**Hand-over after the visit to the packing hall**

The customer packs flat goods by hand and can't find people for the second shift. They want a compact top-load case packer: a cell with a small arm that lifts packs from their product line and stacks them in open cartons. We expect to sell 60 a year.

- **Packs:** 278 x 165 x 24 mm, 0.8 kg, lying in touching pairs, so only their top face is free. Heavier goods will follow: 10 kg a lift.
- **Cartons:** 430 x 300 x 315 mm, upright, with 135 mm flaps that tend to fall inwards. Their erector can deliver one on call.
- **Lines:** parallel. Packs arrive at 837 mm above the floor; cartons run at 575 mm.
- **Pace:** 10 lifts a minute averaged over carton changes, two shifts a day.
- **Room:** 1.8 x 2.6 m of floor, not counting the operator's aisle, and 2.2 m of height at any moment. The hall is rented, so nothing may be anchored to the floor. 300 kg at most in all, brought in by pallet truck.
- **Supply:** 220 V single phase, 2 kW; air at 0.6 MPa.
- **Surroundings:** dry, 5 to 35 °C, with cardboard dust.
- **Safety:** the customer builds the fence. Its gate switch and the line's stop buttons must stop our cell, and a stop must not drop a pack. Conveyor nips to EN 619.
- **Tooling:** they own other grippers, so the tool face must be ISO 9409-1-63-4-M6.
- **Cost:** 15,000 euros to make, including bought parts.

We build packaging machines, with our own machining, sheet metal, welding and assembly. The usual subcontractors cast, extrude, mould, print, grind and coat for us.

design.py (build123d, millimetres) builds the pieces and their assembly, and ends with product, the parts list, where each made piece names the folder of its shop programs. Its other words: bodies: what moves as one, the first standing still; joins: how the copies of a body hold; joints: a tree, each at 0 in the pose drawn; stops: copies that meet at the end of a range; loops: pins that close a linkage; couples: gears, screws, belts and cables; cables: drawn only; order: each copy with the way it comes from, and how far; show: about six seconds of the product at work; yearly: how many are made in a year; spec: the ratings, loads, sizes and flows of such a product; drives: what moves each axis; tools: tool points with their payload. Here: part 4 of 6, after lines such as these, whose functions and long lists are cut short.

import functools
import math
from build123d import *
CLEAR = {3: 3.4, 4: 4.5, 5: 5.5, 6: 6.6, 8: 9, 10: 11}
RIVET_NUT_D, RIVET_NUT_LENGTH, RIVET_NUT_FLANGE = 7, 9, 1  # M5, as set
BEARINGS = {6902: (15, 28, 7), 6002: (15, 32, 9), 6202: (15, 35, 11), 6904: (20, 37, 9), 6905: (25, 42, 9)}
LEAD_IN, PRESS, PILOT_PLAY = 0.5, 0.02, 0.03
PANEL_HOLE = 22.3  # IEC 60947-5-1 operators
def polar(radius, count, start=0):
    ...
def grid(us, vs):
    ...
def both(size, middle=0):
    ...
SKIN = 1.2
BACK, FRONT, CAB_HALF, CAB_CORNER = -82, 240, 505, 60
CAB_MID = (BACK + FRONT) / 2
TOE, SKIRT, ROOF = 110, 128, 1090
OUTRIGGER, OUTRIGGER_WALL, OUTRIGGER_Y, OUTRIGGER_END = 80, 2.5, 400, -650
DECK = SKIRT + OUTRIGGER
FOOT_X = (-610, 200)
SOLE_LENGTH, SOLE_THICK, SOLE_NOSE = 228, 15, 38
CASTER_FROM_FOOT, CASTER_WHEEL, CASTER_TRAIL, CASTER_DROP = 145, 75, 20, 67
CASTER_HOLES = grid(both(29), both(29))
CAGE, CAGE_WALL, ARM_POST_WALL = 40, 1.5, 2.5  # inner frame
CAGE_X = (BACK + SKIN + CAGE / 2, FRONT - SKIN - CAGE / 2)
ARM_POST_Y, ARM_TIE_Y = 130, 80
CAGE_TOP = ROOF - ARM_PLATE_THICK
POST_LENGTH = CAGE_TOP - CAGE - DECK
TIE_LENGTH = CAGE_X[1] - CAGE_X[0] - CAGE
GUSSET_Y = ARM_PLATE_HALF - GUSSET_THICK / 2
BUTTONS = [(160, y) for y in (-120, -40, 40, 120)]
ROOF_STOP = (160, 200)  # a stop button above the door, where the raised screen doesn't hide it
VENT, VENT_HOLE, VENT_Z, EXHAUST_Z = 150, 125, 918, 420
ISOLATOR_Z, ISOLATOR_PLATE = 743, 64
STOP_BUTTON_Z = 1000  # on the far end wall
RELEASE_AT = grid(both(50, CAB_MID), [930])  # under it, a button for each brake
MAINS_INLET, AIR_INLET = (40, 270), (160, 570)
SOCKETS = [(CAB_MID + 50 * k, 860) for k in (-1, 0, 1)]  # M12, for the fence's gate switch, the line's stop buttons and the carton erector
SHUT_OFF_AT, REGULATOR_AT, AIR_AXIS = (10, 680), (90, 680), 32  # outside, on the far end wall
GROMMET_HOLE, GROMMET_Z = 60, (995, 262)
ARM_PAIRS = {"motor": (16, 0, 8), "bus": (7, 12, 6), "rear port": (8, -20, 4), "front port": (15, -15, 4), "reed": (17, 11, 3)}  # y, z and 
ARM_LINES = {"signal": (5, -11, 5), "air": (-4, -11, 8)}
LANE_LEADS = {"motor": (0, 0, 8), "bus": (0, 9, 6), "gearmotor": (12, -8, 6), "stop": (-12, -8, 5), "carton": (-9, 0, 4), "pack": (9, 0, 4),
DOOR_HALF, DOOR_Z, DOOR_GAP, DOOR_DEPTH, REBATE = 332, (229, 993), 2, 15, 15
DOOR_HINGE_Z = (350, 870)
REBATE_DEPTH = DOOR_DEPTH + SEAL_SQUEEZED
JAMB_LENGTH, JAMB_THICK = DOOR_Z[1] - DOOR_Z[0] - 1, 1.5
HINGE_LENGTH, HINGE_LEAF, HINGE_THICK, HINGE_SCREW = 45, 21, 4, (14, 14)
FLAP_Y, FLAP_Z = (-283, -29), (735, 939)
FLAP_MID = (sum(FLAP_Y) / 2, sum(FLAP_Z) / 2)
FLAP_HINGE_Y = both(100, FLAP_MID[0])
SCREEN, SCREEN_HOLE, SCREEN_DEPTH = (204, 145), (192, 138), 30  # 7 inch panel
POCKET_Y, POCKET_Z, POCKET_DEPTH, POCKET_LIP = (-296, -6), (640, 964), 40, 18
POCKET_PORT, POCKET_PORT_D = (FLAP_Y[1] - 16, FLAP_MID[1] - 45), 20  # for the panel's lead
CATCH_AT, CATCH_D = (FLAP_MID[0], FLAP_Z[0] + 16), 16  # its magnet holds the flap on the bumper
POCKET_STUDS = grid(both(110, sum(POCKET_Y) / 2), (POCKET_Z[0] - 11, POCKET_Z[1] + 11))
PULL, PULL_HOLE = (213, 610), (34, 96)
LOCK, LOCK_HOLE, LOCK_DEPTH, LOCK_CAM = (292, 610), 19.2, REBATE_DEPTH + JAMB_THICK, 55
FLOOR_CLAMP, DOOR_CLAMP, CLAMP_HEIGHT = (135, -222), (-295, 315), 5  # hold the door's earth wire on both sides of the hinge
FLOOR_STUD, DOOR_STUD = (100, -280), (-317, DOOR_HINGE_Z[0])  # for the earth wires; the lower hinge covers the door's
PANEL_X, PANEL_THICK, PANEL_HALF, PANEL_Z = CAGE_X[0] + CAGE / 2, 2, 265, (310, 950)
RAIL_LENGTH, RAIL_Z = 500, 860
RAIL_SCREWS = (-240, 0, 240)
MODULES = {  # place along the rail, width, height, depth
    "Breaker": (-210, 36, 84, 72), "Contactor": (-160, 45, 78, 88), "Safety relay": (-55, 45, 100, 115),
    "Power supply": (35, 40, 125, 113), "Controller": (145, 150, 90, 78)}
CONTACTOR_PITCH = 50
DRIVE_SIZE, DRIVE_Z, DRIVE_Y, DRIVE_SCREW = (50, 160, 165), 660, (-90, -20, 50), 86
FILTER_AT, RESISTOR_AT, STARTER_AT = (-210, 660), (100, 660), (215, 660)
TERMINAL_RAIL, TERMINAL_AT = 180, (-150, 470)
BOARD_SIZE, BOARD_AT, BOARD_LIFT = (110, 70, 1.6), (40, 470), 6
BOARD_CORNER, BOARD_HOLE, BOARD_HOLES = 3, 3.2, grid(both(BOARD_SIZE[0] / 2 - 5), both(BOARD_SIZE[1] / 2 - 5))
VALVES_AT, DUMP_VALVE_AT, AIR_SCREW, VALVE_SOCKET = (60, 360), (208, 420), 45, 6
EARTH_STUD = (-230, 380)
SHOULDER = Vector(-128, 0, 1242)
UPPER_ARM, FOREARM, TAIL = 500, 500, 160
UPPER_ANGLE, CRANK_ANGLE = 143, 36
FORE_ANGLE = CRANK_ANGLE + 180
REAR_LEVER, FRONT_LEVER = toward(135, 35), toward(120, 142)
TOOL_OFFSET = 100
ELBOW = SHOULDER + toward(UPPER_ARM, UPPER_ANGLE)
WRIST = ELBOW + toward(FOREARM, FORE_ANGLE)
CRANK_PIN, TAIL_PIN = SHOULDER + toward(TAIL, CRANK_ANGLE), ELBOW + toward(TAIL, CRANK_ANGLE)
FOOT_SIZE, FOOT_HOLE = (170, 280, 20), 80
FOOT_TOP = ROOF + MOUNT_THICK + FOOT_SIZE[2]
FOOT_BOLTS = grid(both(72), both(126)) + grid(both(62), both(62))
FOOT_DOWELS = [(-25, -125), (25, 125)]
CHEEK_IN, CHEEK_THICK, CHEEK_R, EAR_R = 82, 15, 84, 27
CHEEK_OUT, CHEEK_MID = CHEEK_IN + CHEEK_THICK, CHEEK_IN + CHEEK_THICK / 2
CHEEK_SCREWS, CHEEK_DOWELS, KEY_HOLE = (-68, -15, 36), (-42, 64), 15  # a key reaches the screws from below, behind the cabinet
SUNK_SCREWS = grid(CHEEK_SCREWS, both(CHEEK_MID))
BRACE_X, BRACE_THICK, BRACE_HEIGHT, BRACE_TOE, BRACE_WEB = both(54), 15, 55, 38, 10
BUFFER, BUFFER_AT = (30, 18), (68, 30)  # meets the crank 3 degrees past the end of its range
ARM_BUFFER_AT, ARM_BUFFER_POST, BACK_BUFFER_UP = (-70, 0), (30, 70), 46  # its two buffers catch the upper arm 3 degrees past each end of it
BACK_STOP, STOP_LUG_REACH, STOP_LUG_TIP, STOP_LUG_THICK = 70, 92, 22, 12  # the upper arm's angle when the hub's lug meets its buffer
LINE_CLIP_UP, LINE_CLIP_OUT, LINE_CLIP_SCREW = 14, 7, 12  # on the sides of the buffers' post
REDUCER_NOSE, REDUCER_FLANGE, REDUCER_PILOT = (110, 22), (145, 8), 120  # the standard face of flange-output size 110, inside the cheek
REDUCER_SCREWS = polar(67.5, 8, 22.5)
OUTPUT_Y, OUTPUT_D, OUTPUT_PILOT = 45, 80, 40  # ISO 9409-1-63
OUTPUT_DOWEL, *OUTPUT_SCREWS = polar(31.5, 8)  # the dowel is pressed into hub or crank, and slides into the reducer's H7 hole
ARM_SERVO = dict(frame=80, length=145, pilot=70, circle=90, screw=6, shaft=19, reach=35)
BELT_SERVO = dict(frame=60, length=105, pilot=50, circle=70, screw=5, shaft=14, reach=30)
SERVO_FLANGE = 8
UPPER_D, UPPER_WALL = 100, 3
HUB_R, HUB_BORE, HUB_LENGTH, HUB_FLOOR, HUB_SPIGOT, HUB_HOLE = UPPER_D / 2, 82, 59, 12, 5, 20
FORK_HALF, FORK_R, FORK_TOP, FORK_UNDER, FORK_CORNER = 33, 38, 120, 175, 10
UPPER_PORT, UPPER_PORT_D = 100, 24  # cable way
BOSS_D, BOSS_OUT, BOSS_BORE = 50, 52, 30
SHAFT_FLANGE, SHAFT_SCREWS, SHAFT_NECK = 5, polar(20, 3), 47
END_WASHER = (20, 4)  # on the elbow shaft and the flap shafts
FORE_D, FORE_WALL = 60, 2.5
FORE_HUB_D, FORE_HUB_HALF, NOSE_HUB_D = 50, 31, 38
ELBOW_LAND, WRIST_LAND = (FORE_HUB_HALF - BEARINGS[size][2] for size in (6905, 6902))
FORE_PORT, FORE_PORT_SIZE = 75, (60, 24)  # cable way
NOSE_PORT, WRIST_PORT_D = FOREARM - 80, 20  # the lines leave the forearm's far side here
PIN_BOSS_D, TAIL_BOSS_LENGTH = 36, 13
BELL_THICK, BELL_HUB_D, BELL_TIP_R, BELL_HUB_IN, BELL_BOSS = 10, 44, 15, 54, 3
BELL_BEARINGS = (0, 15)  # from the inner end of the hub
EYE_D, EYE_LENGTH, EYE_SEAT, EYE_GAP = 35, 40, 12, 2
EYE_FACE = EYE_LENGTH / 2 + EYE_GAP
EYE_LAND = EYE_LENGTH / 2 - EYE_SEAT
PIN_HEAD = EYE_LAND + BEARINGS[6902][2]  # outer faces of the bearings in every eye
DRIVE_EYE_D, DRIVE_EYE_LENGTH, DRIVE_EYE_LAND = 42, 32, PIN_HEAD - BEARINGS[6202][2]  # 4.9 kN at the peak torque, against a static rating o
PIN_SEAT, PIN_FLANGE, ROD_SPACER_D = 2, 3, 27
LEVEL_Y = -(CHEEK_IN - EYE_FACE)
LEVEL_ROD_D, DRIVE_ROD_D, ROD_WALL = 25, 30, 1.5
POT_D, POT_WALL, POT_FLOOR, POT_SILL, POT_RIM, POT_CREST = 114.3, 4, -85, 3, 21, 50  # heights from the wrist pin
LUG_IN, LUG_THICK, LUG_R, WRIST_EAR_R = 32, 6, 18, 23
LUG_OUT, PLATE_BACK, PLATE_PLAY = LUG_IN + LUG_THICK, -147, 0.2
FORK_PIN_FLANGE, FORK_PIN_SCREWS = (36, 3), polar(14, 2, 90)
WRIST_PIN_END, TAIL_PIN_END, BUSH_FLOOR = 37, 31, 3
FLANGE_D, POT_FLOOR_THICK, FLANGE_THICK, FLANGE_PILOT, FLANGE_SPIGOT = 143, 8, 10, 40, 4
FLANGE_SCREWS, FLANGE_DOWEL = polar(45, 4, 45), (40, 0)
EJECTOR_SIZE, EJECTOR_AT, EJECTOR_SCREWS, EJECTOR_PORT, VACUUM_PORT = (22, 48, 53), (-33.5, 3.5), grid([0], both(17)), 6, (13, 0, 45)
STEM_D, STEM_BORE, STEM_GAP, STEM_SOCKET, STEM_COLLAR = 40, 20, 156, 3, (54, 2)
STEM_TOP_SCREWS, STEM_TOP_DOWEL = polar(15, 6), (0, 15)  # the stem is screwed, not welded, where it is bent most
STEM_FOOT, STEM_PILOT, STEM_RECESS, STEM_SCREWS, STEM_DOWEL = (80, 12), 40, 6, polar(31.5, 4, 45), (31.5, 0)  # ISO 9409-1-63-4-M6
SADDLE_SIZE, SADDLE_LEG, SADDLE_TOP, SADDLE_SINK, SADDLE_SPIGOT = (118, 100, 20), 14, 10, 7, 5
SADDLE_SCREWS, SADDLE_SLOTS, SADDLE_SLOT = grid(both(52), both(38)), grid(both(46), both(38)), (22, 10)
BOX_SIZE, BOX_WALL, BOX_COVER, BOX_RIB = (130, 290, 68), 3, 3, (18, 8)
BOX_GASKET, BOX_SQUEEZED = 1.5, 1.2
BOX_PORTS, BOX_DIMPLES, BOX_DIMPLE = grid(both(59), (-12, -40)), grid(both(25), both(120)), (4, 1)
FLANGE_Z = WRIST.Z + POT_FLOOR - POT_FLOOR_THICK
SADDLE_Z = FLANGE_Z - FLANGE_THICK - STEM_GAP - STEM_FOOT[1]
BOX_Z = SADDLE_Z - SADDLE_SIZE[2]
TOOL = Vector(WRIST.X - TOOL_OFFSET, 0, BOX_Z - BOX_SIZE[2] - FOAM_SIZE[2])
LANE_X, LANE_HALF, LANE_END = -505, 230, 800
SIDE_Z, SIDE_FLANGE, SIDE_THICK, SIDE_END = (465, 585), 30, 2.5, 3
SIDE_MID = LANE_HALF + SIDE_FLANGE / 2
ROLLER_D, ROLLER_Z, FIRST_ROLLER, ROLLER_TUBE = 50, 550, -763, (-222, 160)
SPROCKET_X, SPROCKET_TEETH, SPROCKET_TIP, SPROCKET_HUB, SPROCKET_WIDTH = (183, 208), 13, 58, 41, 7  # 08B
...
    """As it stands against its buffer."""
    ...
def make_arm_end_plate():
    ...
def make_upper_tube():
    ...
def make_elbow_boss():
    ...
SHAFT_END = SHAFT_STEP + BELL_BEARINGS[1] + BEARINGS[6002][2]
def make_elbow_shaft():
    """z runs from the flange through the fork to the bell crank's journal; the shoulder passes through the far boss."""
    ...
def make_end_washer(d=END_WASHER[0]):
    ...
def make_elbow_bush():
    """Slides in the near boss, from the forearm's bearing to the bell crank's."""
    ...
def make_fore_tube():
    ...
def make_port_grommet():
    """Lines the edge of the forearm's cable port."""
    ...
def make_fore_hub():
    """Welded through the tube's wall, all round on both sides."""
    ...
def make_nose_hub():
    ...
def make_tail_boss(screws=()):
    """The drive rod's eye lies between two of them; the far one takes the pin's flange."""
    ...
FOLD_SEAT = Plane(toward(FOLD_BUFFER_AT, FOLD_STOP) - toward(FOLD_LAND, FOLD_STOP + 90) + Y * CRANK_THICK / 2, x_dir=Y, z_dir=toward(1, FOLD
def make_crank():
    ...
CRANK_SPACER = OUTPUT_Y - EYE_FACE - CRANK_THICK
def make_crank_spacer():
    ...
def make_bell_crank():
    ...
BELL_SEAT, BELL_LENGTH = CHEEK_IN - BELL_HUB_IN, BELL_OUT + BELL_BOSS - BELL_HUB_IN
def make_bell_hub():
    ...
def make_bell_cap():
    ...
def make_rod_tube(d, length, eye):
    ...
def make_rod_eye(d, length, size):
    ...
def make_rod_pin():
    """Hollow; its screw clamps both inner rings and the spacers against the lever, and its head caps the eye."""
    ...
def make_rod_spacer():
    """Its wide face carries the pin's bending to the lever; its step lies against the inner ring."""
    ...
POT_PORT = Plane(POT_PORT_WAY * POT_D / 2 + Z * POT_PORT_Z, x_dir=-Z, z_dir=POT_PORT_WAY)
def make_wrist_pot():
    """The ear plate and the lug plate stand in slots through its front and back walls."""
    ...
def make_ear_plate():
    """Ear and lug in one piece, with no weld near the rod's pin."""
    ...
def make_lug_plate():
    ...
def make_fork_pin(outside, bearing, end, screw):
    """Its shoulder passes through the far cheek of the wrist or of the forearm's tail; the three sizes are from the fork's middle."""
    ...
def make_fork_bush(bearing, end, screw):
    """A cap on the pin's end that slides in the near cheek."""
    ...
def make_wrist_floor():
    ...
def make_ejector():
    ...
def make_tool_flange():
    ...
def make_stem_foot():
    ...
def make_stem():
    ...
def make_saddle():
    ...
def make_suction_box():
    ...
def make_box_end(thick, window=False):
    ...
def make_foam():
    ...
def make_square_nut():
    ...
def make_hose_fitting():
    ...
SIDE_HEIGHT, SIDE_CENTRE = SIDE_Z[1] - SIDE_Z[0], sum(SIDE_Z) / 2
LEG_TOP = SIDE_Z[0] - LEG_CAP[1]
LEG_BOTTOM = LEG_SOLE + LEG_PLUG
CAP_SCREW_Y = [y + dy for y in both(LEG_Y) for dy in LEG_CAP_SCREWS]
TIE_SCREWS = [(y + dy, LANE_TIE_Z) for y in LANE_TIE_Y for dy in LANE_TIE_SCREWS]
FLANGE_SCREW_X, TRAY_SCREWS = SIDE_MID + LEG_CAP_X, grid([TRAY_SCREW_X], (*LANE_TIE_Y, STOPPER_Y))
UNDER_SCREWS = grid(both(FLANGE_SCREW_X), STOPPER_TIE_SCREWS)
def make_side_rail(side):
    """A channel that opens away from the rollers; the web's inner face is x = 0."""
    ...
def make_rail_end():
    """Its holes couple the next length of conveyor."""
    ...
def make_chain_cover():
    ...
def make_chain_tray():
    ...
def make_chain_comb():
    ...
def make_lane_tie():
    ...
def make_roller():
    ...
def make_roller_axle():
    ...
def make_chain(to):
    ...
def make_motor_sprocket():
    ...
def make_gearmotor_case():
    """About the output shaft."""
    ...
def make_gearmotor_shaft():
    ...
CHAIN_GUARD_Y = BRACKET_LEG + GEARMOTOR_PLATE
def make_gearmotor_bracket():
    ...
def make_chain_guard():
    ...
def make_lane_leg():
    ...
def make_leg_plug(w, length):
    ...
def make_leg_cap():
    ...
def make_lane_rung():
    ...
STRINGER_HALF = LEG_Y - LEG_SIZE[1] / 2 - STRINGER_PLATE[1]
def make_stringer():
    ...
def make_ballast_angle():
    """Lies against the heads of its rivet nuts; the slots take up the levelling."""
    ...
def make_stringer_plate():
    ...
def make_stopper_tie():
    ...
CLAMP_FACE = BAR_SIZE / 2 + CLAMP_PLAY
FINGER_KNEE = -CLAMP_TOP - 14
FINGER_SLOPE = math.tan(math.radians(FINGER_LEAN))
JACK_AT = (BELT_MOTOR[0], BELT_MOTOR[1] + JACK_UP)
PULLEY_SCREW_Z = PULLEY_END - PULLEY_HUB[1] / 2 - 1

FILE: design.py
def make_belt_reducer():
    frame, end = BELT_SERVO["frame"], BELT_REDUCER_LENGTH
    with BuildPart() as case:
        bosses(frame, "z", 0, end - BELT_REDUCER_SQUARE)
        extrude(rounded(across("z", end), both(frame / 2 + 1), both(frame / 2 + 1), 3), -BELT_REDUCER_SQUARE)
        extrude(rounded(Plane.XY, both(frame / 2 + 1), both(frame / 2 + 1), 3), BELT_REDUCER_FLANGE)
        extrude(ring(across("z", BELT_REDUCER_SEAM), frame, frame - 1), 0.6, mode=Mode.SUBTRACT)
        holes(12, "x", frame / 2, frame / 2 + 1, [(0, end - BELT_REDUCER_SQUARE / 2)])  # plug over the clamp screw
        bosses(BELT_REDUCER_PILOT, "z", -3, 0)
        holes(14.1, "z", -3, 10)
        holes(40.2, "z", 10, 70)
        holes(31.2, "z", 70, end - 5.8)
        holes(23, "z", 70, end)
        holes(5, "z", 0, BELT_REDUCER_FLANGE, BELT_REDUCER_SCREWS)
        motor_seat(end, **BELT_SERVO)
    return case.part


def make_belt_reducer_shaft():
    d, length = BELT_SHAFT
    width, height = KEYS[d]
    with BuildPart() as shaft:
        bosses(d, "z", -length, 10.2)
        bosses(40, "z", 10.2, 69.8)
        extrude(slots(Plane.YZ, [(0, 15 - length)], 25, width, 90), d / 2 + height)  # its key
    return shaft.part

def make_pulley(d, bore, hub=False):
    """The drum's has flanges and a hub."""
    (width, height), half, end = KEYS[bore], PULLEY_WIDTH / 2, PULLEY_WIDTH / 2 + PULLEY_FLANGE
    rim = [(d + 6, -end), (d + 6, -half), (d, -half), (d, half), (d + 6, half), (d + 6, end), (PULLEY_HUB[0], end), (PULLEY_HUB[0], end + PULLEY_HUB[1], 1)] if hub else [(d, -end, 0.5), (d, end, 0.5)]
    with BuildPart() as pulley:
        revolve(half_section([(bore, -end, LEAD_IN), *rim, (bore, rim[-1][1], LEAD_IN)]), Axis.Z)
        cut((0, bore / 2 + height + 0.3), both(width / 2), (-end, rim[-1][1]))
        holes(5, "x", 0, d, [(0, PULLEY_SCREW_Z * hub)])
    return pulley.part


def make_guard():
    (nose, top), _, (heel, bottom), (back, _), _ = GUARD_OUTLINE
    rim, inset = GUARD_DEPTH + 2 * SKIN, 2 * SKIN + 1
    with BuildPart() as guard:
        tray(Plane.YZ, GUARD_OUTLINE, GUARD_DEPTH, SKIN, relief=1)
        for start, z in ((nose, top), (heel, bottom + SKIN)):
            extrude(bent(across("y", start + inset), [(rim, z - GUARD_LIP), (rim, z), (rim - GUARD_LIP, z)], SKIN, SKIN), back - start - 2 * inset, dir=Y)
        holes(CLEAR[5], "x", 0, SKIN, GUARD_POSTS)
        holes(PANEL_HOLE, "x", 0, SKIN, [BELT_STOP_AT])
        holes(POCKET_PORT_D, "y", GUARD_OUTLINE[-1][0] - SKIN, GUARD_OUTLINE[-1][0], [GUARD_PORT])
    return guard.part


# ================================================================ places
def facing(point, way, x=None):
    """A place whose z points that way."""
    return Location(Plane(point, x_dir=x or (Y if abs(way.X) > 0.9 else X), z_dir=way))


def link(origin, angle):
    """A place in the plane of the arm whose x points along a link."""
    return Location(origin, (0, -angle, 0))


def on(place, spots=CENTRE, z=0):
    return [place * Pos(u, v, z) for u, v in spots]


def heads(way, at, spots, place=Location()):
    """Screws whose heads point that way and bear at that coordinate."""
    axis = "x" if way.X else "y" if way.Y else "z"
    return [place * facing(across(axis, at).from_local_coords(spot), way) for spot in spots]


def stacked(places, *heights):
    return [place * Pos(0, 0, z) for place in places for z in heights]


def copies(piece, places):
    return [place * piece for place in places]


SIDES, HALF_TURN, WIDTH_6002 = (-1, 1), Rot(0, 0, 180), BEARINGS[6002][2]
OUTRIGGER_FEET = grid(FOOT_X, both(OUTRIGGER_Y))
SOLES = [Location((x, y, SKIRT - SOLE_THICK), (0, 0, 180 * (x > 0))) for x, y in OUTRIGGER_FEET]
CASTERS = [Pos((sole * Pos(CASTER_FROM_FOOT, 0, 0)).position) for sole in SOLES]
DOOR_FACE = facing((FRONT, 0, 0), X)
HINGES = [facing((FRONT, DOOR_PIN, z), X, -Z) for z in DOOR_HINGE_Z] + [facing((FRONT, y, FLAP_PIN), X, -Y) for y in FLAP_HINGE_Y]
HINGE_SCREWS = DOOR_SCREWS + LINTEL_SCREWS + FLAP_SCREWS
NEAR_WALL, FAR_WALL = facing((0, -CAB_HALF, 0), -Y), facing((0, CAB_HALF, 0), Y, -X)
LOCK_PLACE, ISOLATOR = DOOR_FACE * Pos(*LOCK), NEAR_WALL * Pos(CAB_MID, ISOLATOR_Z)
STOP_BUTTON, RELEASE_BUTTONS = FAR_WALL * Pos(-CAB_MID, STOP_BUTTON_Z), [FAR_WALL * Pos(-x, z) for x, z in RELEASE_AT]
INLETS = [FAR_WALL * Pos(-x, z) for x, z in (MAINS_INLET, AIR_INLET, *SOCKETS)]
SHUT_OFF, REGULATOR = (FAR_WALL * Location((-x, z, 0), (0, 0, turn)) for (x, z), turn in ((SHUT_OFF_AT, 0), (REGULATOR_AT, 90)))
PANEL = facing((PANEL_X + RIVET_NUT_FLANGE + PANEL_THICK, 0, 0), X)
EARTH_STUDS = [PANEL * Pos(*EARTH_STUD, -PANEL_THICK), Pos(*FLOOR_STUD, DECK), facing((FRONT, *DOOR_STUD), -X)]
CLAMPS = [Pos(*FLOOR_CLAMP, DECK + SKIN), facing((FRONT - SKIN, *DOOR_CLAMP), -X, Z)]

BRACKET = Pos(SHOULDER)
FOOT = Pos(SHOULDER.X, 0, FOOT_TOP)
BUFFER_POST = FOOT * Pos(*ARM_BUFFER_AT)
LINE_CLIPS = {which: BUFFER_POST * facing((0, side * ARM_BUFFER_POST[0] / 2, LINE_CLIP_UP), Y * side, X * -side) for which, side in (("signal", 1), ("air", -1))}
UPPER, FORE, CRANK = link(SHOULDER, UPPER_ANGLE), link(ELBOW, FORE_ANGLE), link(SHOULDER, CRANK_ANGLE)
BUFFERS = [BUFFER_POST * Pos(0, 0, ARM_BUFFER_POST[1]), FOOT * Pos(*BUFFER_AT), BUFFER_POST * facing((ARM_BUFFER_POST[0] / 2, 0, BACK_BUFFER_UP), X), CRANK * Pos(0, EYE_FACE, 0) * Location(FOLD_SEAT)]
REDUCERS = [BRACKET * facing((0, side * OUTPUT_Y, 0), Y * side, X * -side) for side in SIDES]
OUTPUTS = [UPPER * facing((0, -OUTPUT_Y, 0), -Y), CRANK * facing((0, OUTPUT_Y, 0), Y)]
ARM_MOTORS = stacked(REDUCERS, MOTOR_Z)
ARM_HUB = UPPER * facing((0, -OUTPUT_Y, 0), Y)
ELBOW_SHAFT = UPPER * facing((UPPER_ARM, BOSS_OUT, 0), -Y)
ELBOW_AXIS, WRIST_AXIS, BELL_HUB = facing(ELBOW, Y), facing(WRIST, Y), facing(ELBOW - Y * BELL_HUB_IN, -Y)
LEVEL = Y * LEVEL_Y
EYES = [  # z points away from the lever: rear rod at cheek and bell crank, front rod at bell crank and wrist, drive rod at crank and tail
    facing(SHOULDER + REAR_LEVER + LEVEL, Y), facing(ELBOW + REAR_LEVER + LEVEL, Y), facing(ELBOW + FRONT_LEVER + LEVEL, Y),
    facing(WRIST + FRONT_LEVER + LEVEL, -Y), facing(CRANK_PIN, -Y), facing(TAIL_PIN, -Y)]
TAIL_OUT = EYE_FACE + TAIL_BOSS_LENGTH
FORK_PINS = [facing(WRIST + Y * LUG_OUT, -Y), facing(TAIL_PIN + Y * TAIL_OUT, -Y)]
WRIST_FORK, TAIL_FORK = (FORE_HUB_HALF, WRIST_PIN_END, 6), (PIN_HEAD, TAIL_PIN_END, 8)
FLANGE, SADDLE, BOX = (Pos(TOOL.X, 0, z) for z in (FLANGE_Z, SADDLE_Z, BOX_Z))
POT, EJECTOR = Pos(WRIST - X * TOOL_OFFSET), FLANGE * Pos(*EJECTOR_AT, POT_FLOOR_THICK)
WRIST_PORTS = [FORE * facing((NOSE_PORT, FORE_D / 2, 0), Y), POT * Location(POT_PORT)]
BOX_END = BOX_SIZE[1] / 2

LANE = Pos(LANE_X, 0, 0)
ROLLERS = [LANE * Pos(0, y, ROLLER_Z) for y in ROLLER_Y]
CHAINS = {links: [place * Pos(SPROCKET_X[k % 2], 0, 0) for k, place in enumerate(ROLLERS[:-1]) if LINKS[k] == links] for links in LINKS}
LANE_LEGS = [LANE * Location((x, y, 0), (0, 0, 180 * (x < 0))) for y, x in grid(both(LEG_Y), both(SIDE_MID))]
STRINGER_BOLTS = [screw for side in SIDES for screw in heads(Y * side, side * (LEG_Y + LEG_SIZE[1] / 2), shifted(grid([SIDE_MID], STRINGER_SCREWS), 0, STRINGER_Z), LANE)]
BALLAST_ANGLES = [Pos(BALLAST_X, y, DECK + RIVET_NUT_FLANGE) for y in both(OUTRIGGER_Y)]
BALLAST_NUTS, BALLAST_SCREWS = (
    [spot for place in BALLAST_ANGLES for spot in on(place, BALLAST_DOWN, face)] + [spot for place in BALLAST_ANGLES for spot in heads(X, face, BALLAST_BACK, place)]
    for face in (-RIVET_NUT_FLANGE, BALLAST_THICK))
GEARMOTOR = LANE * Pos(GEARMOTOR_X, ROLLER_Y[-1], GEARMOTOR_Z)
MOTOR_SPROCKET = LANE * Pos(SPROCKET_X[0], ROLLER_Y[-1], GEARMOTOR_Z)
DUCT = LANE * Pos(DUCT_X, 0, RUNG_Z + RUNG_HEIGHT / 2 + RIVET_NUT_FLANGE)
GUIDES = [LANE * Location((CARTON_X + side * GUIDE_GAP, 0, 0), (0, 0, 180 * (side < 0))) for side in SIDES]
POSTS = [LANE * Location((x, y, 0), (0, 0, 180 * (x < 0))) for x, y in grid(both(POST_X), both(POST_Y))]
UNDER_TIE = LANE * Pos(0, STOPPER_Y, SIDE_Z[0])
STOPPER, TRAY_POST = UNDER_TIE * Pos(CARTON_X, 0, 0), TRAY_Z - SIDE_Z[0]
PHOTOCELLS = [facing((LANE_X - LANE_HALF, *CARTON_EYE), X), facing((BELT_X + BED_HALF, *PACK_EYE), X)]
ROLLER_TOP = ROLLER_Z + ROLLER_D / 2


def bar_point(side, x, spot=(0, 0)):
    """A point beside a flap bar's axis; spot is measured toward the carton's middle and up."""
    return Vector(x, side * (BAR_Y - spot[0]), BAR_Z + spot[1])


def at_bars(x, spot=(0, 0)):
    return [facing(bar_point(side, x, spot), X) for side in SIDES]


def handed(x):
    return [Location(bar_point(side, x), (0, 0, 180 * (side > 0))) for side in SIDES]


CARRIER_FACE, LEVER_FACE = CARRIER_X + CARRIER_THICK, LEVER_X + LEVER_THICK
LEVER_PINS, PIVOT_PINS = (at_bars(CYLINDER_X + width / 2 + EYE_PLAY, spot) for (_, width), spot in ((ROD_EYE, LEVER_PIN), (REAR_EYE, CYLINDER_PIVOT)))
CYLINDER_WAYS = [(bar_point(side, 0, LEVER_PIN) - bar_point(side, 0, CYLINDER_PIVOT)).normalized() for side in SIDES]
CYLINDERS = [facing(bar_point(side, CYLINDER_X, CYLINDER_PIVOT), way, X * side) for side, way in zip(SIDES, CYLINDER_WAYS)]
FINGERS = [handed(x)[k] for k in (0, 1) for x in both(FINGER_OUT, CARTON_MID)]
SPREADER_Y = CLAMP_FACE - (SPREADER_DROP + FINGER_KNEE) * FINGER_SLOPE + (FINGER_THICK + SPREADER_D / 2) * math.hypot(1, FINGER_SLOPE)
SPREADERS = [place * Location((0, SPREADER_Y, -SPREADER_DROP), (-SPREADER_TILT, 0, turn)) for place, turn in zip(FINGERS, (180, 0, 0, 180))]

BELT = Pos(BELT_X, 0, 0)
HEAD_X = HEAD_FACE - HEAD_PLATE_THICK / 2
DRUM_ENDS = [BELT * facing((0, y, DRUM_Z), X * side) for y in DRUM_Y for side in SIDES]
UNITS = stacked(DRUM_ENDS[1:], HEAD_FACE)
DRUM_BEARING = DRUM_ENDS[0] * Pos(0, 0, HEAD_FACE - HEAD_PLATE_THICK)
BELT_LEGS = [BELT * Location((x, y, 0), (0, 0, 180 * (x < 0))) for y, x in grid(BELT_LEG_Y, both(BELT_LEG_X))]
HEAD_DRUM = BELT * Pos(0, DRUM_Y[0], DRUM_Z)
BELT_REDUCER = HEAD_DRUM * facing((HEAD_PLATE_THICK - HEAD_FACE, *BELT_MOTOR), X, Z)
BELT_SERVO_PLACE = BELT_REDUCER * Pos(0, 0, BELT_REDUCER_LENGTH)
BEARING_COVER_PLACE, JACK = HEAD_DRUM * facing((HEAD_PLATE_THICK - HEAD_FACE, 0, 0), X), HEAD_DRUM * Pos(HEAD_PLATE_THICK - HEAD_FACE, *JACK_AT)
NIP_GUARDS = [HEAD_DRUM, BELT * Pos(0, DRUM_Y[1], DRUM_Z) * HALF_TURN]
PULLEYS = [HEAD_DRUM * facing((PULLEY_X, 0, 0), -X), HEAD_DRUM * facing((PULLEY_X, *BELT_MOTOR), -X, Z)]
GUARD_X = -HEAD_FACE - GUARD_POST - SKIN
BELT_STOP = HEAD_DRUM * facing((GUARD_X, *BELT_STOP_AT), -X)
GUARD_GROMMET = HEAD_DRUM * facing((GUARD_X + GUARD_PORT[0], GUARD_OUTLINE[-1][0], GUARD_PORT[1]), Y)
TAKE_UP_TIP, TAKE_UP_SPOTS = DRUM_Y[1] - UNIT_BOLTS[1] - 9.5, grid(both(BED_HALF + TAKE_UP_OUT), [DRUM_Z])


def motor_screws(place, circle, **_):
    return on(place, polar(circle / 2, 4, 45), SERVO_FLANGE)


if __name__ == "__main__":
    assembly = Compound(children=[
        *copies(make_outrigger(), [Pos(OUTRIGGER_END, y, SKIRT + OUTRIGGER / 2) for y in both(OUTRIGGER_Y)]),  # Outrigger
        *copies(make_tube_plug(), [Pos(OUTRIGGER_END, y, SKIRT + OUTRIGGER / 2) for y in both(OUTRIGGER_Y)]),  # Tube plug
        *copies(make_sole_plate(), SOLES),  # Sole plate
        *copies(make_cage_tube(2 * OUTRIGGER_Y - OUTRIGGER), [facing((x, OUTRIGGER / 2 - OUTRIGGER_Y, DECK - CAGE / 2), Y) for x in CAGE_X]),  # Base rail
        *copies(make_rear_post(), on(Pos(0, 0, DECK), grid(CAGE_X[:1], both(OUTRIGGER_Y)))),  # Rear post
        *copies(make_cage_tube(POST_LENGTH), on(Pos(0, 0, DECK), grid(CAGE_X[1:], both(OUTRIGGER_Y)))),  # Front post
        *copies(make_arm_post(), on(Pos(0, 0, DECK), grid(CAGE_X[:1], both(ARM_POST_Y)))),  # Arm post
        *copies(make_cage_tube(2 * OUTRIGGER_Y + CAGE), [facing((x, -OUTRIGGER_Y - CAGE / 2, CAGE_TOP - CAGE / 2), Y) for x in CAGE_X]),  # Head rail
        *copies(make_cage_tube(TIE_LENGTH), [facing((PANEL_X, y, CAGE_TOP - CAGE / 2), X, -Y) for y in (*both(OUTRIGGER_Y), *both(ARM_TIE_Y))]),  # Cage tie
        Pos(SHOULDER.X, 0, ROOF) * make_arm_plate(),  # Arm plate-1
        *copies(make_gusset(), [Pos(BACK + SKIN, y, CAGE_TOP) for y in both(GUSSET_Y)]),  # Gusset
        Pos(0, 0, DECK) * make_floor(),  # Cabinet floor-1
        Location() * make_near_wrap(),  # Near wrap-1
        Location() * make_far_wrap(),  # Far wrap-1
        Location() * make_back_panel(),  # Back panel-1
        Pos(FRONT, 0, DOOR_Z[1]) * make_door_rail(ROOF - SKIN - DOOR_Z[1]),  # Header-1
        Location((FRONT, 0, DOOR_Z[0]), (180, 0, 0)) * make_door_rail(DOOR_Z[0] - SKIRT),  # Sill-1
        Pos(0, 0, ROOF) * make_roof(),  # Roof-1
        *copies(make_jamb(), [Location((FRONT - SKIN, y, JAMB_MID), (180 * (y < 0), 0, 0)) for y in both(DOOR_HALF)]),  # Jamb
        Pos(FRONT - REBATE_DEPTH, 0, 0) * make_door_seal(),  # Door seal-1
        *copies(make_levelling_foot(150, 8, 20, 30, 20, 30, (35, 52), 165), on(Location(), OUTRIGGER_FEET)),  # Large foot
        *copies(nut(20, 30, 10), stacked(SOLES, -10)),  # Large foot nut
        *copies(make_caster_fork(), CASTERS),  # Caster fork
        *copies(make_caster_wheel(), [place * facing((CASTER_TRAIL, 0, -CASTER_DROP), Y) for place in CASTERS]),  # Caster wheel
        *copies(cap_screw(8, 16), [screw for place in CASTERS for screw in heads(-Z, -4, CASTER_HOLES, place)]),  # Caster screw

        Pos(FRONT, 0, 0) * make_door(),  # Door-1
        Pos(FRONT, 0, 0) * make_screen_flap(),  # Screen flap-1
        Pos(FRONT, 0, 0) * make_screen_pocket(),  # Screen pocket-1
        facing((FRONT - POCKET_DEPTH, FLAP_MID[0], FLAP_MID[1] - SCREEN_HOLE[1] / 3), -X) * make_screen_bumper(),  # Screen bumper-1
        facing((FRONT - POCKET_DEPTH, *CATCH_AT), X) * make_screen_catch(),  # Screen catch-1
        facing((FRONT - SKIN - POCKET_DEPTH, *CATCH_AT), -X) * button_screw(4, 8),  # Catch screw-1
        facing((FRONT - SKIN - POCKET_DEPTH, *POCKET_PORT), -X) * make_grommet(POCKET_PORT_D, [(0, 0, 5)]),  # Pocket grommet-1
        *copies(make_stud(4, 10), heads(-X, FRONT, POCKET_STUDS)),  # Pocket stud
        *copies(nut(4, 7, 3.2), heads(-X, FRONT - 2 * SKIN, POCKET_STUDS)),  # Pocket nut
        Pos(FRONT - (DOOR_DEPTH + 2 * SKIN) / 2, FLAP_MID[0] - 15, FLAP_Z[0]) * make_handle(),  # Handle-1
        *copies(make_hinge_leaf(-1), HINGES),  # Fixed leaf
        *copies(make_hinge_leaf(1), HINGES),  # Swinging leaf
        *copies(clinch_nut(4), heads(-X, FRONT - SKIN - JAMB_THICK, JAMB_SCREWS) + heads(-X, FRONT - SKIN, HINGE_SCREWS)),  # Hinge nut
        *copies(sunk_screw(4, 10), heads(X, FRONT + HINGE_THICK, JAMB_SCREWS)),  # Jamb screw
        *copies(sunk_screw(4, 8), heads(X, FRONT + HINGE_THICK, HINGE_SCREWS)),  # Hinge screw
        DOOR_FACE * Pos(*FLAP_MID) * make_touch_panel(),  # Touch panel-1
        DOOR_FACE * Pos(*FLAP_MID) * make_touch_glass(),  # Touch glass-1
        DOOR_FACE * Pos(*PULL) * make_door_pull(),  # Door pull-1
        LOCK_PLACE * make_lock_body(),  # Lock body-1
        LOCK_PLACE * make_lock_plug(),  # Lock plug-1
        LOCK_PLACE * make_lock_cam(),  # Lock cam-1
        LOCK_PLACE * facing((0, 0, -LOCK_DEPTH - 3.1), -Z) * button_screw(5, 8),  # Cam screw-1
        LOCK_PLACE * Pos(0, 0, -SKIN - 4) * nut(19, 22, 4),  # Lock nut-1
        NEAR_WALL * Pos(CAB_MID, VENT_Z) * make_vent(60),  # Filter fan-1
        FAR_WALL * Pos(-CAB_MID, EXHAUST_Z) * make_vent(20),  # Exhaust filter-1
        ISOLATOR * make_isolator_plate(),  # Isolator plate-1
        ISOLATOR * make_isolator_knob(),  # Isolator knob-1
        ISOLATOR * make_switch_block(54, 60),  # Isolator block-1
        *copies(make_push_button(), on(Pos(0, 0, ROOF), BUTTONS)),  # Push button
        *copies(make_stop_button(), [STOP_BUTTON, BELT_STOP, Pos(*ROOF_STOP, ROOF)]),  # Stop button
        *copies(make_release_button(), RELEASE_BUTTONS),  # Brake release button
        *copies(make_switch_block(30, 45), on(Pos(0, 0, ROOF), BUTTONS) + [STOP_BUTTON, BELT_STOP, *RELEASE_BUTTONS, Pos(*ROOF_STOP, ROOF)]),  # Contact block
        INLETS[0] * make_gland(),  # Mains gland-1
        INLETS[1] * make_bulkhead(),  # Air inlet-1
        *copies(make_socket(), INLETS[2:]),  # Line socket
        *copies(nut(16, 24, 8), stacked(INLETS, -SKIN - 8)),  # Inlet nut
        SHUT_OFF * make_shut_off(),  # Shut off valve-1
        REGULATOR * make_regulator(),  # Filter regulator-1
        *copies(clinch_nut(4), heads(-Y, CAB_HALF - SKIN, AIR_UNIT_SCREWS)),  # Air unit nut
        *copies(button_screw(4, 8), heads(Y, CAB_HALF + 3, AIR_UNIT_SCREWS)),  # Air unit screw
        facing((BACK, 0, GROMMET_Z[0]), -X) * make_grommet(GROMMET_HOLE, [*ARM_LINES.values(), *[(side * y, z, d) for side in SIDES for y, z, d in ARM_PAIRS.values()]]),  # Arm grommet-1
        facing((BACK, 0, GROMMET_Z[1]), -X) * make_grommet(GROMMET_HOLE, LANE_LEADS.values()),  # Lane grommet-1

        PANEL * make_backplate(),  # Backplate-1
        *copies(make_rivet_nut(), on(PANEL, PANEL_SCREWS, -PANEL_THICK - RIVET_NUT_FLANGE) + on(DUCT, grid([0], both(LEG_Y)), -RIVET_NUT_FLANGE) + BALLAST_NUTS),  # Rivet nut
        *copies(button_screw(5, 12), on(PANEL, PANEL_SCREWS)),  # Backplate screw
        *copies(clinch_nut(4), heads(-Z, -PANEL_THICK, GEAR_SCREWS + DIN_SCREWS, PANEL)),  # Gear nut
        PANEL * Pos(0, RAIL_Z) * make_din_rail(RAIL_LENGTH, RAIL_SCREWS),  # Device rail-1
        PANEL * Pos(*TERMINAL_AT) * make_din_rail(TERMINAL_RAIL, both(TERMINAL_RAIL / 2 - 10)),  # Terminal rail-1
        *copies(button_screw(4, 6), on(PANEL, DIN_SCREWS, 1)),  # Rail screw
        PANEL * Pos(MODULES["Breaker"][0], RAIL_Z) * make_module(*MODULES["Breaker"][1:]),  # Breaker-1
        *copies(make_module(*MODULES["Contactor"][1:]), on(PANEL, [(MODULES["Contactor"][0] + k * CONTACTOR_PITCH, RAIL_Z) for k in (0, 1)])),  # Contactor
        PANEL * Pos(MODULES["Safety relay"][0], RAIL_Z) * make_module(*MODULES["Safety relay"][1:]),  # Safety relay-1
        PANEL * Pos(MODULES["Power supply"][0], RAIL_Z) * make_module(*MODULES["Power supply"][1:]),  # Power supply-1
        PANEL * Pos(MODULES["Controller"][0], RAIL_Z) * make_module(*MODULES["Controller"][1:]),  # Controller-1
        PANEL * Pos(*TERMINAL_AT) * make_module(TERMINAL_RAIL - 40, 56, 48),  # Terminal strip-1
        *copies(make_servo_drive(), on(PANEL, grid(DRIVE_Y[:2], [DRIVE_Z]))),  # Arm drive
        PANEL * Pos(DRIVE_Y[2], DRIVE_Z) * make_servo_drive(),  # Belt drive-1
        PANEL * Pos(*FILTER_AT) * make_gear_box(56, 45),  # Mains filter-1
        PANEL * Pos(*RESISTOR_AT) * make_gear_box(40, 22),  # Braking resistor-1
        PANEL * Pos(*STARTER_AT) * make_gear_box(60, 95),  # Speed controller-1
        PANEL * Location((*VALVES_AT, 0), (0, 0, 90)) * make_valve_island(),  # Valve island-1
        PANEL * Location((*DUMP_VALVE_AT, 0), (0, 0, 90)) * make_dump_valve(),  # Dump valve-1
        *copies(button_screw(4, 8), on(PANEL, GEAR_SCREWS, 3)),  # Gear screw
        *copies(washer(3, 4.2, PANEL_THICK + BOARD_LIFT), on(PANEL, shifted(BOARD_HOLES, *BOARD_AT), -PANEL_THICK)),  # Board standoff
        PANEL * Pos(*BOARD_AT, BOARD_LIFT) * make_board(),  # Brake board-1
        *copies(button_screw(3, 6), on(PANEL, shifted(BOARD_HOLES, *BOARD_AT), BOARD_LIFT + BOARD_SIZE[2])),  # Board screw
        *copies(make_stud(6, 16), EARTH_STUDS),  # Earth stud
        *copies(nut(6, 10, 5.2), [stud * Pos(0, 0, sheet) for stud, sheet in zip(EARTH_STUDS, (PANEL_THICK, SKIN, SKIN))]),  # Earth nut
        *copies(make_cable_clamp(), CLAMPS),  # Cable clamp

        Pos(SHOULDER.X, 0, ROOF) * make_mounting_plate(),  # Mounting plate-1
        FOOT * make_bracket_foot(),  # Bracket foot-1
        *copies(cap_screw(10, 25), on(FOOT, FOOT_BOLTS, -11)),  # Foot bolt
        *copies(dowel(8, 30), on(Pos(SHOULDER.X, 0, ROOF - 12), FOOT_DOWELS)),  # Foot dowel
        BRACKET * Pos(0, -CHEEK_IN, 0) * make_near_cheek(),  # Near cheek-1
        BRACKET * Pos(0, CHEEK_IN, 0) * make_far_cheek(),  # Far cheek-1

        *copies(cap_screw(8, 25), heads(-Z, 9 - FOOT_SIZE[2], SUNK_SCREWS, FOOT)),  # Cheek screw
        *copies(dowel(6, 20), on(FOOT, grid(CHEEK_DOWELS, both(CHEEK_MID)), -10)),  # Cheek dowel
        *copies(make_brace(), [FOOT * Location((x, y, 0), (0, 0, 180 * (y < 0))) for y, x in grid(both(CHEEK_OUT), BRACE_X)]),  # Brace
        *copies(button_screw(6, 20), [screw for side in SIDES for screw in heads(Y * side, side * (CHEEK_OUT + BRACE_WEB), BRACE_HEADS, BRACKET)] + on(FOOT, BRACE_FEET, BRACE_WEB)),  # Brace screw
        BUFFER_POST * make_buffer_post(),  # Buffer post-1
        *copies(make_buffer(), BUFFERS),  # Buffer
        LINE_CLIPS["signal"] * make_line_clip(ARM_LINES["signal"][2]),  # Lead clip-1
        LINE_CLIPS["air"] * make_line_clip(ARM_LINES["air"][2]),  # Hose clip-1
        *copies(button_screw(4, 10), [place * Pos(0, LINE_CLIP_SCREW, 1.5) for place in LINE_CLIPS.values()]),  # Clip screw
        *copies(make_reducer_housing(), REDUCERS),  # Reducer housing
        *copies(make_reducer_output(), OUTPUTS),  # Reducer output
        *copies(make_reducer_input(REDUCER_BACK - 16, MOTOR_Z, ARM_SERVO["shaft"], ARM_SERVO["reach"]), REDUCERS),  # Reducer input
        *copies(make_motor_adapter(), REDUCERS),  # Motor adapter
        *copies(cap_screw(5, 20), [screw for place in REDUCERS for screw in heads(-Z, REDUCER_SEAT - REDUCER_FLANGE[1], REDUCER_SCREWS, place)]),  # Reducer screw
        *copies(make_servo_case(**ARM_SERVO), ARM_MOTORS),  # Arm servo
        *copies(make_servo_rotor(**ARM_SERVO), ARM_MOTORS),  # Arm servo rotor
        *copies(cap_screw(6, 20), [screw for place in ARM_MOTORS for screw in motor_screws(place, **ARM_SERVO)]),  # Arm servo screw

        ARM_HUB * make_arm_hub(),  # Arm hub-1
        *copies(cap_screw(6, 25), on(ARM_HUB, OUTPUT_SCREWS, HUB_FLOOR)),  # Arm hub screw
        ARM_HUB * Pos(*OUTPUT_DOWEL, -10) * dowel(6, 20),  # Arm hub dowel-1
        link(SHOULDER, UPPER_ANGLE - BACK_STOP) * make_stop_lug(),  # Stop lug-1
        UPPER * facing((HUB_R, 0, 0), X) * make_arm_end_plate(),  # Arm end plate-1
        UPPER * make_upper_tube(),  # Upper arm tube-1
        UPPER * Pos(UPPER_PORT, 0, UPPER_D / 2) * make_cable_bush(UPPER_PORT_D, UPPER_WALL, ARM_LINES.values()),  # Cable bush-1
        *copies(make_elbow_boss(), [UPPER * facing((UPPER_ARM, side * FORK_HALF, 0), Y * side) for side in SIDES]),  # Elbow boss
        ELBOW_SHAFT * make_elbow_shaft(),  # Elbow shaft-1
        *copies(button_screw(5, 14), heads(-Z, -SHAFT_FLANGE, SHAFT_SCREWS, ELBOW_SHAFT)),  # Elbow shaft screw
        FORE * make_fore_tube(),  # Forearm tube-1
        FORE * Pos(FORE_PORT, 0, 0) * make_port_grommet(),  # Port grommet-1
        WRIST_PORTS[0] * make_cable_bush(WRIST_PORT_D, FORE_WALL, ARM_LINES.values()),  # Nose grommet-1
        ELBOW_AXIS * make_fore_hub(),  # Forearm hub-1
        WRIST_AXIS * make_nose_hub(),  # Nose hub-1
        facing(TAIL_PIN - Y * EYE_FACE, -Y) * make_tail_boss(),  # Tail collar-1
        facing(TAIL_PIN + Y * EYE_FACE, Y) * make_tail_boss(FORK_PIN_SCREWS),  # Tail boss-1
        FORK_PINS[1] * make_fork_pin(TAIL_OUT, *TAIL_FORK),  # Tail pin-1
        facing(TAIL_PIN - Y * PIN_HEAD, -Y) * make_fork_bush(*TAIL_FORK),  # Tail bush-1
        facing(TAIL_PIN - Y * (TAIL_PIN_END + 1 + BUSH_FLOOR), -Y) * button_screw(8, 16),  # Tail bush screw-1
        *copies(button_screw(4, 12), heads(-Z, -FORK_PIN_FLANGE[1], FORK_PIN_SCREWS, FORK_PINS[1])),  # Tail pin screw
        *copies(inner_ring(6905), stacked([ELBOW_AXIS], -FORE_HUB_HALF, ELBOW_LAND)),  # Elbow inner ring
        *copies(outer_ring(6905), stacked([ELBOW_AXIS], -FORE_HUB_HALF, ELBOW_LAND)),  # Elbow outer ring
        ELBOW_AXIS * Pos(0, 0, -ELBOW_LAND) * make_spacer(6905, 2 * ELBOW_LAND),  # Elbow sleeve-1
        facing(ELBOW - Y * FORE_HUB_HALF, -Y) * make_elbow_bush(),  # Elbow shim-1
        Pos(ELBOW - Y * CHEEK_IN) * make_bell_crank(),  # Bell crank-1
        BELL_HUB * make_bell_hub(),  # Bell hub-1
        *copies(inner_ring(6002), stacked([BELL_HUB], *BELL_BEARINGS)),  # Bell inner ring
        *copies(outer_ring(6002), stacked([BELL_HUB], *BELL_BEARINGS)),  # Bell outer ring
        BELL_HUB * Pos(0, 0, WIDTH_6002) * make_spacer(6002, BELL_BEARINGS[1] - WIDTH_6002),  # Bell sleeve-1
        *copies(make_end_washer(), [ELBOW_SHAFT * Pos(0, 0, SHAFT_END)] + at_bars(LEVER_FACE)),  # End washer
        *copies(button_screw(6, 16), stacked([ELBOW_SHAFT * Pos(0, 0, SHAFT_END)] + at_bars(LEVER_FACE), END_WASHER[1])),  # End screw
        BELL_HUB * Pos(0, 0, BELL_LENGTH) * make_bell_cap(),  # Bell cap-1
        CRANK * Pos(0, EYE_FACE, 0) * make_crank(),  # Crank-1
        OUTPUTS[1] * Pos(0, 0, -CRANK_SPACER) * make_crank_spacer(),  # Crank spacer-1
        *copies(cap_screw(6, 35), heads(-Y, EYE_FACE, OUTPUT_SCREWS, CRANK)),  # Crank screw
        OUTPUTS[1] * Pos(*OUTPUT_DOWEL, -22) * dowel(6, 32),  # Crank dowel-1
        *copies(make_rod_tube(LEVEL_ROD_D, UPPER_ARM, EYE_D), [link(EYES[1].position, UPPER_ANGLE + 180), link(EYES[2].position, FORE_ANGLE)]),  # Levelling rod
        link(TAIL_PIN, UPPER_ANGLE + 180) * make_rod_tube(DRIVE_ROD_D, UPPER_ARM, DRIVE_EYE_D),  # Drive rod-1
        *copies(make_rod_eye(EYE_D, EYE_LENGTH, 6902), EYES[:4]),  # Rod eye
        *copies(inner_ring(6902), stacked(EYES[:4], -PIN_HEAD, EYE_LAND)),  # Rod inner ring
        *copies(outer_ring(6902), stacked(EYES[:4], -PIN_HEAD, EYE_LAND)),  # Rod outer ring
        *copies(make_spacer(6902, 2 * EYE_LAND), stacked(EYES[:4], -EYE_LAND)),  # Rod sleeve
        *copies(make_rod_eye(DRIVE_EYE_D, DRIVE_EYE_LENGTH, 6202), EYES[4:]),  # Drive eye
        *copies(inner_ring(6202), stacked(EYES[4:], -PIN_HEAD, DRIVE_EYE_LAND)),  # Drive inner ring
        *copies(outer_ring(6202), stacked(EYES[4:], -PIN_HEAD, DRIVE_EYE_LAND)),  # Drive outer ring
        *copies(make_spacer(6202, 2 * DRIVE_EYE_LAND), stacked(EYES[4:], -DRIVE_EYE_LAND)),  # Drive sleeve
        *copies(make_rod_spacer(), stacked(EYES[:5], -EYE_FACE)),  # Rod spacer
        *copies(make_rod_pin(), EYES[:5]),  # Rod pin
        *copies(button_screw(8, 55), stacked([EYES[0], *EYES[3:5]], PIN_HEAD + PIN_FLANGE)),  # Rod screw
        *copies(button_screw(8, 50), stacked(EYES[1:3], PIN_HEAD + PIN_FLANGE)),  # Bell screw

        POT * make_wrist_pot(),  # Wrist pot-1
        WRIST_PORTS[1] * make_cable_bush(WRIST_PORT_D, POT_WALL, ARM_LINES.values()),  # Pot grommet-1
        Pos(WRIST - Y * LUG_OUT) * make_ear_plate(),  # Ear plate-1
        Pos(WRIST + Y * LUG_IN) * make_lug_plate(),  # Lug plate-1
        FLANGE * make_wrist_floor(),  # Wrist floor-1
        FORK_PINS[0] * make_fork_pin(LUG_OUT, *WRIST_FORK),  # Wrist pin-1
        *copies(button_screw(4, 8), heads(-Z, -FORK_PIN_FLANGE[1], FORK_PIN_SCREWS, FORK_PINS[0])),  # Wrist pin screw
        *copies(inner_ring(6902), stacked([WRIST_AXIS], -FORE_HUB_HALF, WRIST_LAND)),  # Wrist inner ring
        *copies(outer_ring(6902), stacked([WRIST_AXIS], -FORE_HUB_HALF, WRIST_LAND)),  # Wrist outer ring
        WRIST_AXIS * Pos(0, 0, -WRIST_LAND) * make_spacer(6902, 2 * WRIST_LAND),  # Wrist sleeve-1
        facing(WRIST - Y * FORE_HUB_HALF, -Y) * make_fork_bush(*WRIST_FORK),  # Wrist shim-1
        facing(WRIST - Y * (WRIST_PIN_END + 1 + BUSH_FLOOR), -Y) * button_screw(6, 14),  # Wrist shim screw-1
        EJECTOR * make_ejector(),  # Ejector-1
        *copies(cap_screw(4, 60), on(EJECTOR, EJECTOR_SCREWS, EJECTOR_SIZE[2])),  # Ejector screw
        FLANGE * make_tool_flange(),  # Tool flange-1
        *copies(button_screw(6, 20), heads(-Z, -FLANGE_THICK, FLANGE_SCREWS, FLANGE)),  # Flange screw
        SADDLE * Pos(0, 0, STEM_FOOT[1] - STEM_SOCKET) * make_stem(),  # Stem-1
        *copies(cap_screw(5, 25), on(FLANGE, STEM_TOP_SCREWS, FLANGE_SPIGOT)),  # Stem top screw
        FLANGE * Pos(*STEM_TOP_DOWEL, STEM_SOCKET - FLANGE_THICK - 7) * dowel(4, 12),  # Stem dowel-1
        SADDLE * Rot(180, 0, 0) * make_stem_foot(),  # Stem foot-1
        SADDLE * make_saddle(),  # Saddle-1
        *copies(dowel(6, 16), [FLANGE * Pos(*FLANGE_DOWEL, -FLANGE_THICK), SADDLE * Pos(*STEM_DOWEL, -SADDLE_TOP)]),  # Tool dowel
        *copies(button_screw(6, 20), heads(-Z, -SADDLE_TOP, STEM_SCREWS, SADDLE)),  # Stem screw
        *copies(cap_screw(5, 20), on(SADDLE, SADDLE_SCREWS, -SADDLE_SINK)),  # Saddle screw
        *copies(make_square_nut(), on(BOX, SADDLE_SCREWS, -3)),  # Saddle nut
        BOX * make_suction_box(),  # Suction box-1
        *copies(make_box_end(BOX_GASKET, window=True), [BOX * turn * Pos(0, BOX_END, 0) for turn in (HALF_TURN, Location())]),  # Box gasket
        *copies(make_box_end(BOX_COVER), [BOX * turn * Pos(0, BOX_END + BOX_SQUEEZED, 0) for turn in (HALF_TURN, Location())]),  # Box cover
        *copies(button_screw(4, 12), [screw for side in SIDES for screw in heads(Y * side, side * (BOX_END + BOX_SQUEEZED + BOX_COVER), BOX_PORTS, BOX)]),  # Box screw
        BOX * make_hose_fitting(),  # Hose fitting-1
        Pos(TOOL) * make_foam(),  # Suction foam-1

        LANE * Pos(-LANE_HALF, 0, 0) * make_side_rail(-1),  # Idle rail-1
        LANE * Pos(LANE_HALF, 0, 0) * make_side_rail(1),  # Chain rail-1
        *copies(make_rail_end(), on(LANE, grid(both(SIDE_MID), both(LANE_END - SIDE_END / 2)), SIDE_CENTRE)),  # Rail end
        *copies(make_lane_tie(), on(LANE, grid([0], LANE_TIE_Y), LANE_TIE_Z)),  # Lane tie
        UNDER_TIE * make_stopper_tie(),  # Stopper tie-1
        *copies(clinch_nut(6), on(UNDER_TIE, UNDER_SCREWS, SIDE_THICK)),  # Stopper tie nut
        *copies(cap_screw(6, 25), heads(-Z, -STOPPER_TIE[1], UNDER_SCREWS, UNDER_TIE)),  # Stopper tie screw
        UNDER_TIE * Pos(TRAY_SCREW_X, 0, 0) * make_standoff(5, 8, TRAY_POST),  # Tray post-1
        *copies(button_screw(6, 16), [screw for side in SIDES for screw in heads(X * side, side * (LANE_HALF + SIDE_THICK), TIE_SCREWS, LANE)]),  # Tie screw
        LANE * make_chain_tray(),  # Chain tray-1
        *copies(button_screw(5, 12), on(LANE, TRAY_SCREWS, TRAY_Z + TRAY_THICK)),  # Tray screw
        LANE * make_chain_comb(),  # Chain comb-1
        *copies(clinch_nut(4), heads(X, TRAY_X + TRAY_THICK, COMB_SCREWS, LANE)),  # Comb nut
        *copies(button_screw(4, 8), heads(-X, TRAY_X - TRAY_THICK, COMB_SCREWS, LANE)),  # Comb screw
        *copies(make_roller(), ROLLERS),  # Roller
        *copies(make_roller_axle(), ROLLERS),  # Roller axle
        *copies(button_screw(8, 16), [screw for side in SIDES for screw in heads(X * side, side * (LANE_HALF + SIDE_THICK), grid(ROLLER_Y, [ROLLER_Z]), LANE)]),  # Roller screw
        *copies(make_chain((CENTRES[LOOP_LINKS], 0)), CHAINS[LOOP_LINKS]),  # Roller chain
        *copies(make_chain((CENTRES[SHORT_LINKS], 0)), CHAINS[SHORT_LINKS]),  # Short chain
        *copies(make_chain((CENTRES[LONG_LINKS], 0)), CHAINS[LONG_LINKS]),  # Long chain
        MOTOR_SPROCKET * make_chain((0, CENTRES[MOTOR_LINKS])),  # Motor chain-1
        MOTOR_SPROCKET * make_motor_sprocket(),  # Motor sprocket-1
        MOTOR_SPROCKET * facing((11, 18.5, 0), Y) * set_screw(6, 12),  # Sprocket screw-1
        GEARMOTOR * make_gearmotor_case(),  # Gearmotor-1
        GEARMOTOR * make_gearmotor_shaft(),  # Gearmotor shaft-1
        GEARMOTOR * make_gearmotor_bracket(),  # Gearmotor bracket-1
        *copies(button_screw(6, 16), heads(X, GEARMOTOR_PLATE, GEARMOTOR_SCREWS, GEARMOTOR)),  # Gearmotor screw
        GEARMOTOR * make_chain_guard(),  # Chain guard-1
        *copies(button_screw(4, 6), heads(Y, CHAIN_GUARD_Y + SKIN, CHAIN_GUARD_SCREWS, GEARMOTOR)),  # Chain guard screw
        LANE * make_chain_cover(),  # Chain cover-1
        *copies(clinch_nut(4), heads(-Z, SIDE_Z[1] - SIDE_THICK, grid([FLANGE_SCREW_X], COVER_SCREWS), LANE)),  # Cover nut
        *copies(button_screw(4, 6), on(LANE, grid([FLANGE_SCREW_X], COVER_SCREWS), SIDE_Z[1] + SKIN)),  # Cover screw
        *copies(make_lane_leg(), [LANE * Location((x, y, LEG_BOTTOM), (0, 0, 180 * (y > 0))) for y, x in grid(both(LEG_Y), both(SIDE_MID))]),  # Lane leg
        *copies(make_leg_plug(*LEG_SIZE), stacked(LANE_LEGS, LEG_SOLE)),  # Lane leg plug
        *copies(make_leg_cap(), stacked(LANE_LEGS, LEG_TOP)),  # Leg cap
        *copies(clinch_nut(6), on(LANE, grid(both(FLANGE_SCREW_X), CAP_SCREW_Y), SIDE_Z[0] + SIDE_THICK)),  # Leg cap nut
        *copies(button_screw(6, 16), [screw for leg in LANE_LEGS for screw in heads(-Z, LEG_TOP, grid([LEG_CAP_X], LEG_CAP_SCREWS), leg)]),  # Leg cap screw
        *copies(make_lane_rung(), on(LANE, grid([0], both(LEG_Y)), RUNG_Z)),  # Lane rung
        LANE * Pos(SIDE_MID, 0, STRINGER_Z) * make_stringer(),  # Stringer-1
        *copies(make_stringer_plate(), on(LANE, grid([SIDE_MID], both(STRINGER_HALF + STRINGER_PLATE[1] / 2)), STRINGER_Z)),  # Stringer plate
        *copies(make_crush_sleeve(*LEG_SLEEVE), stacked(STRINGER_BOLTS, -LEG_SIZE[1])),  # Leg sleeve
        *copies(button_screw(6, 50), STRINGER_BOLTS),  # Stringer screw
        *copies(make_ballast_angle(), BALLAST_ANGLES),  # Ballast angle
        *copies(button_screw(5, 14), BALLAST_SCREWS),  # Ballast screw
        *copies(make_levelling_foot(80, 6, 24, 30, 16, 24, (27, 45), 115), LANE_LEGS + BELT_LEGS),  # Small foot
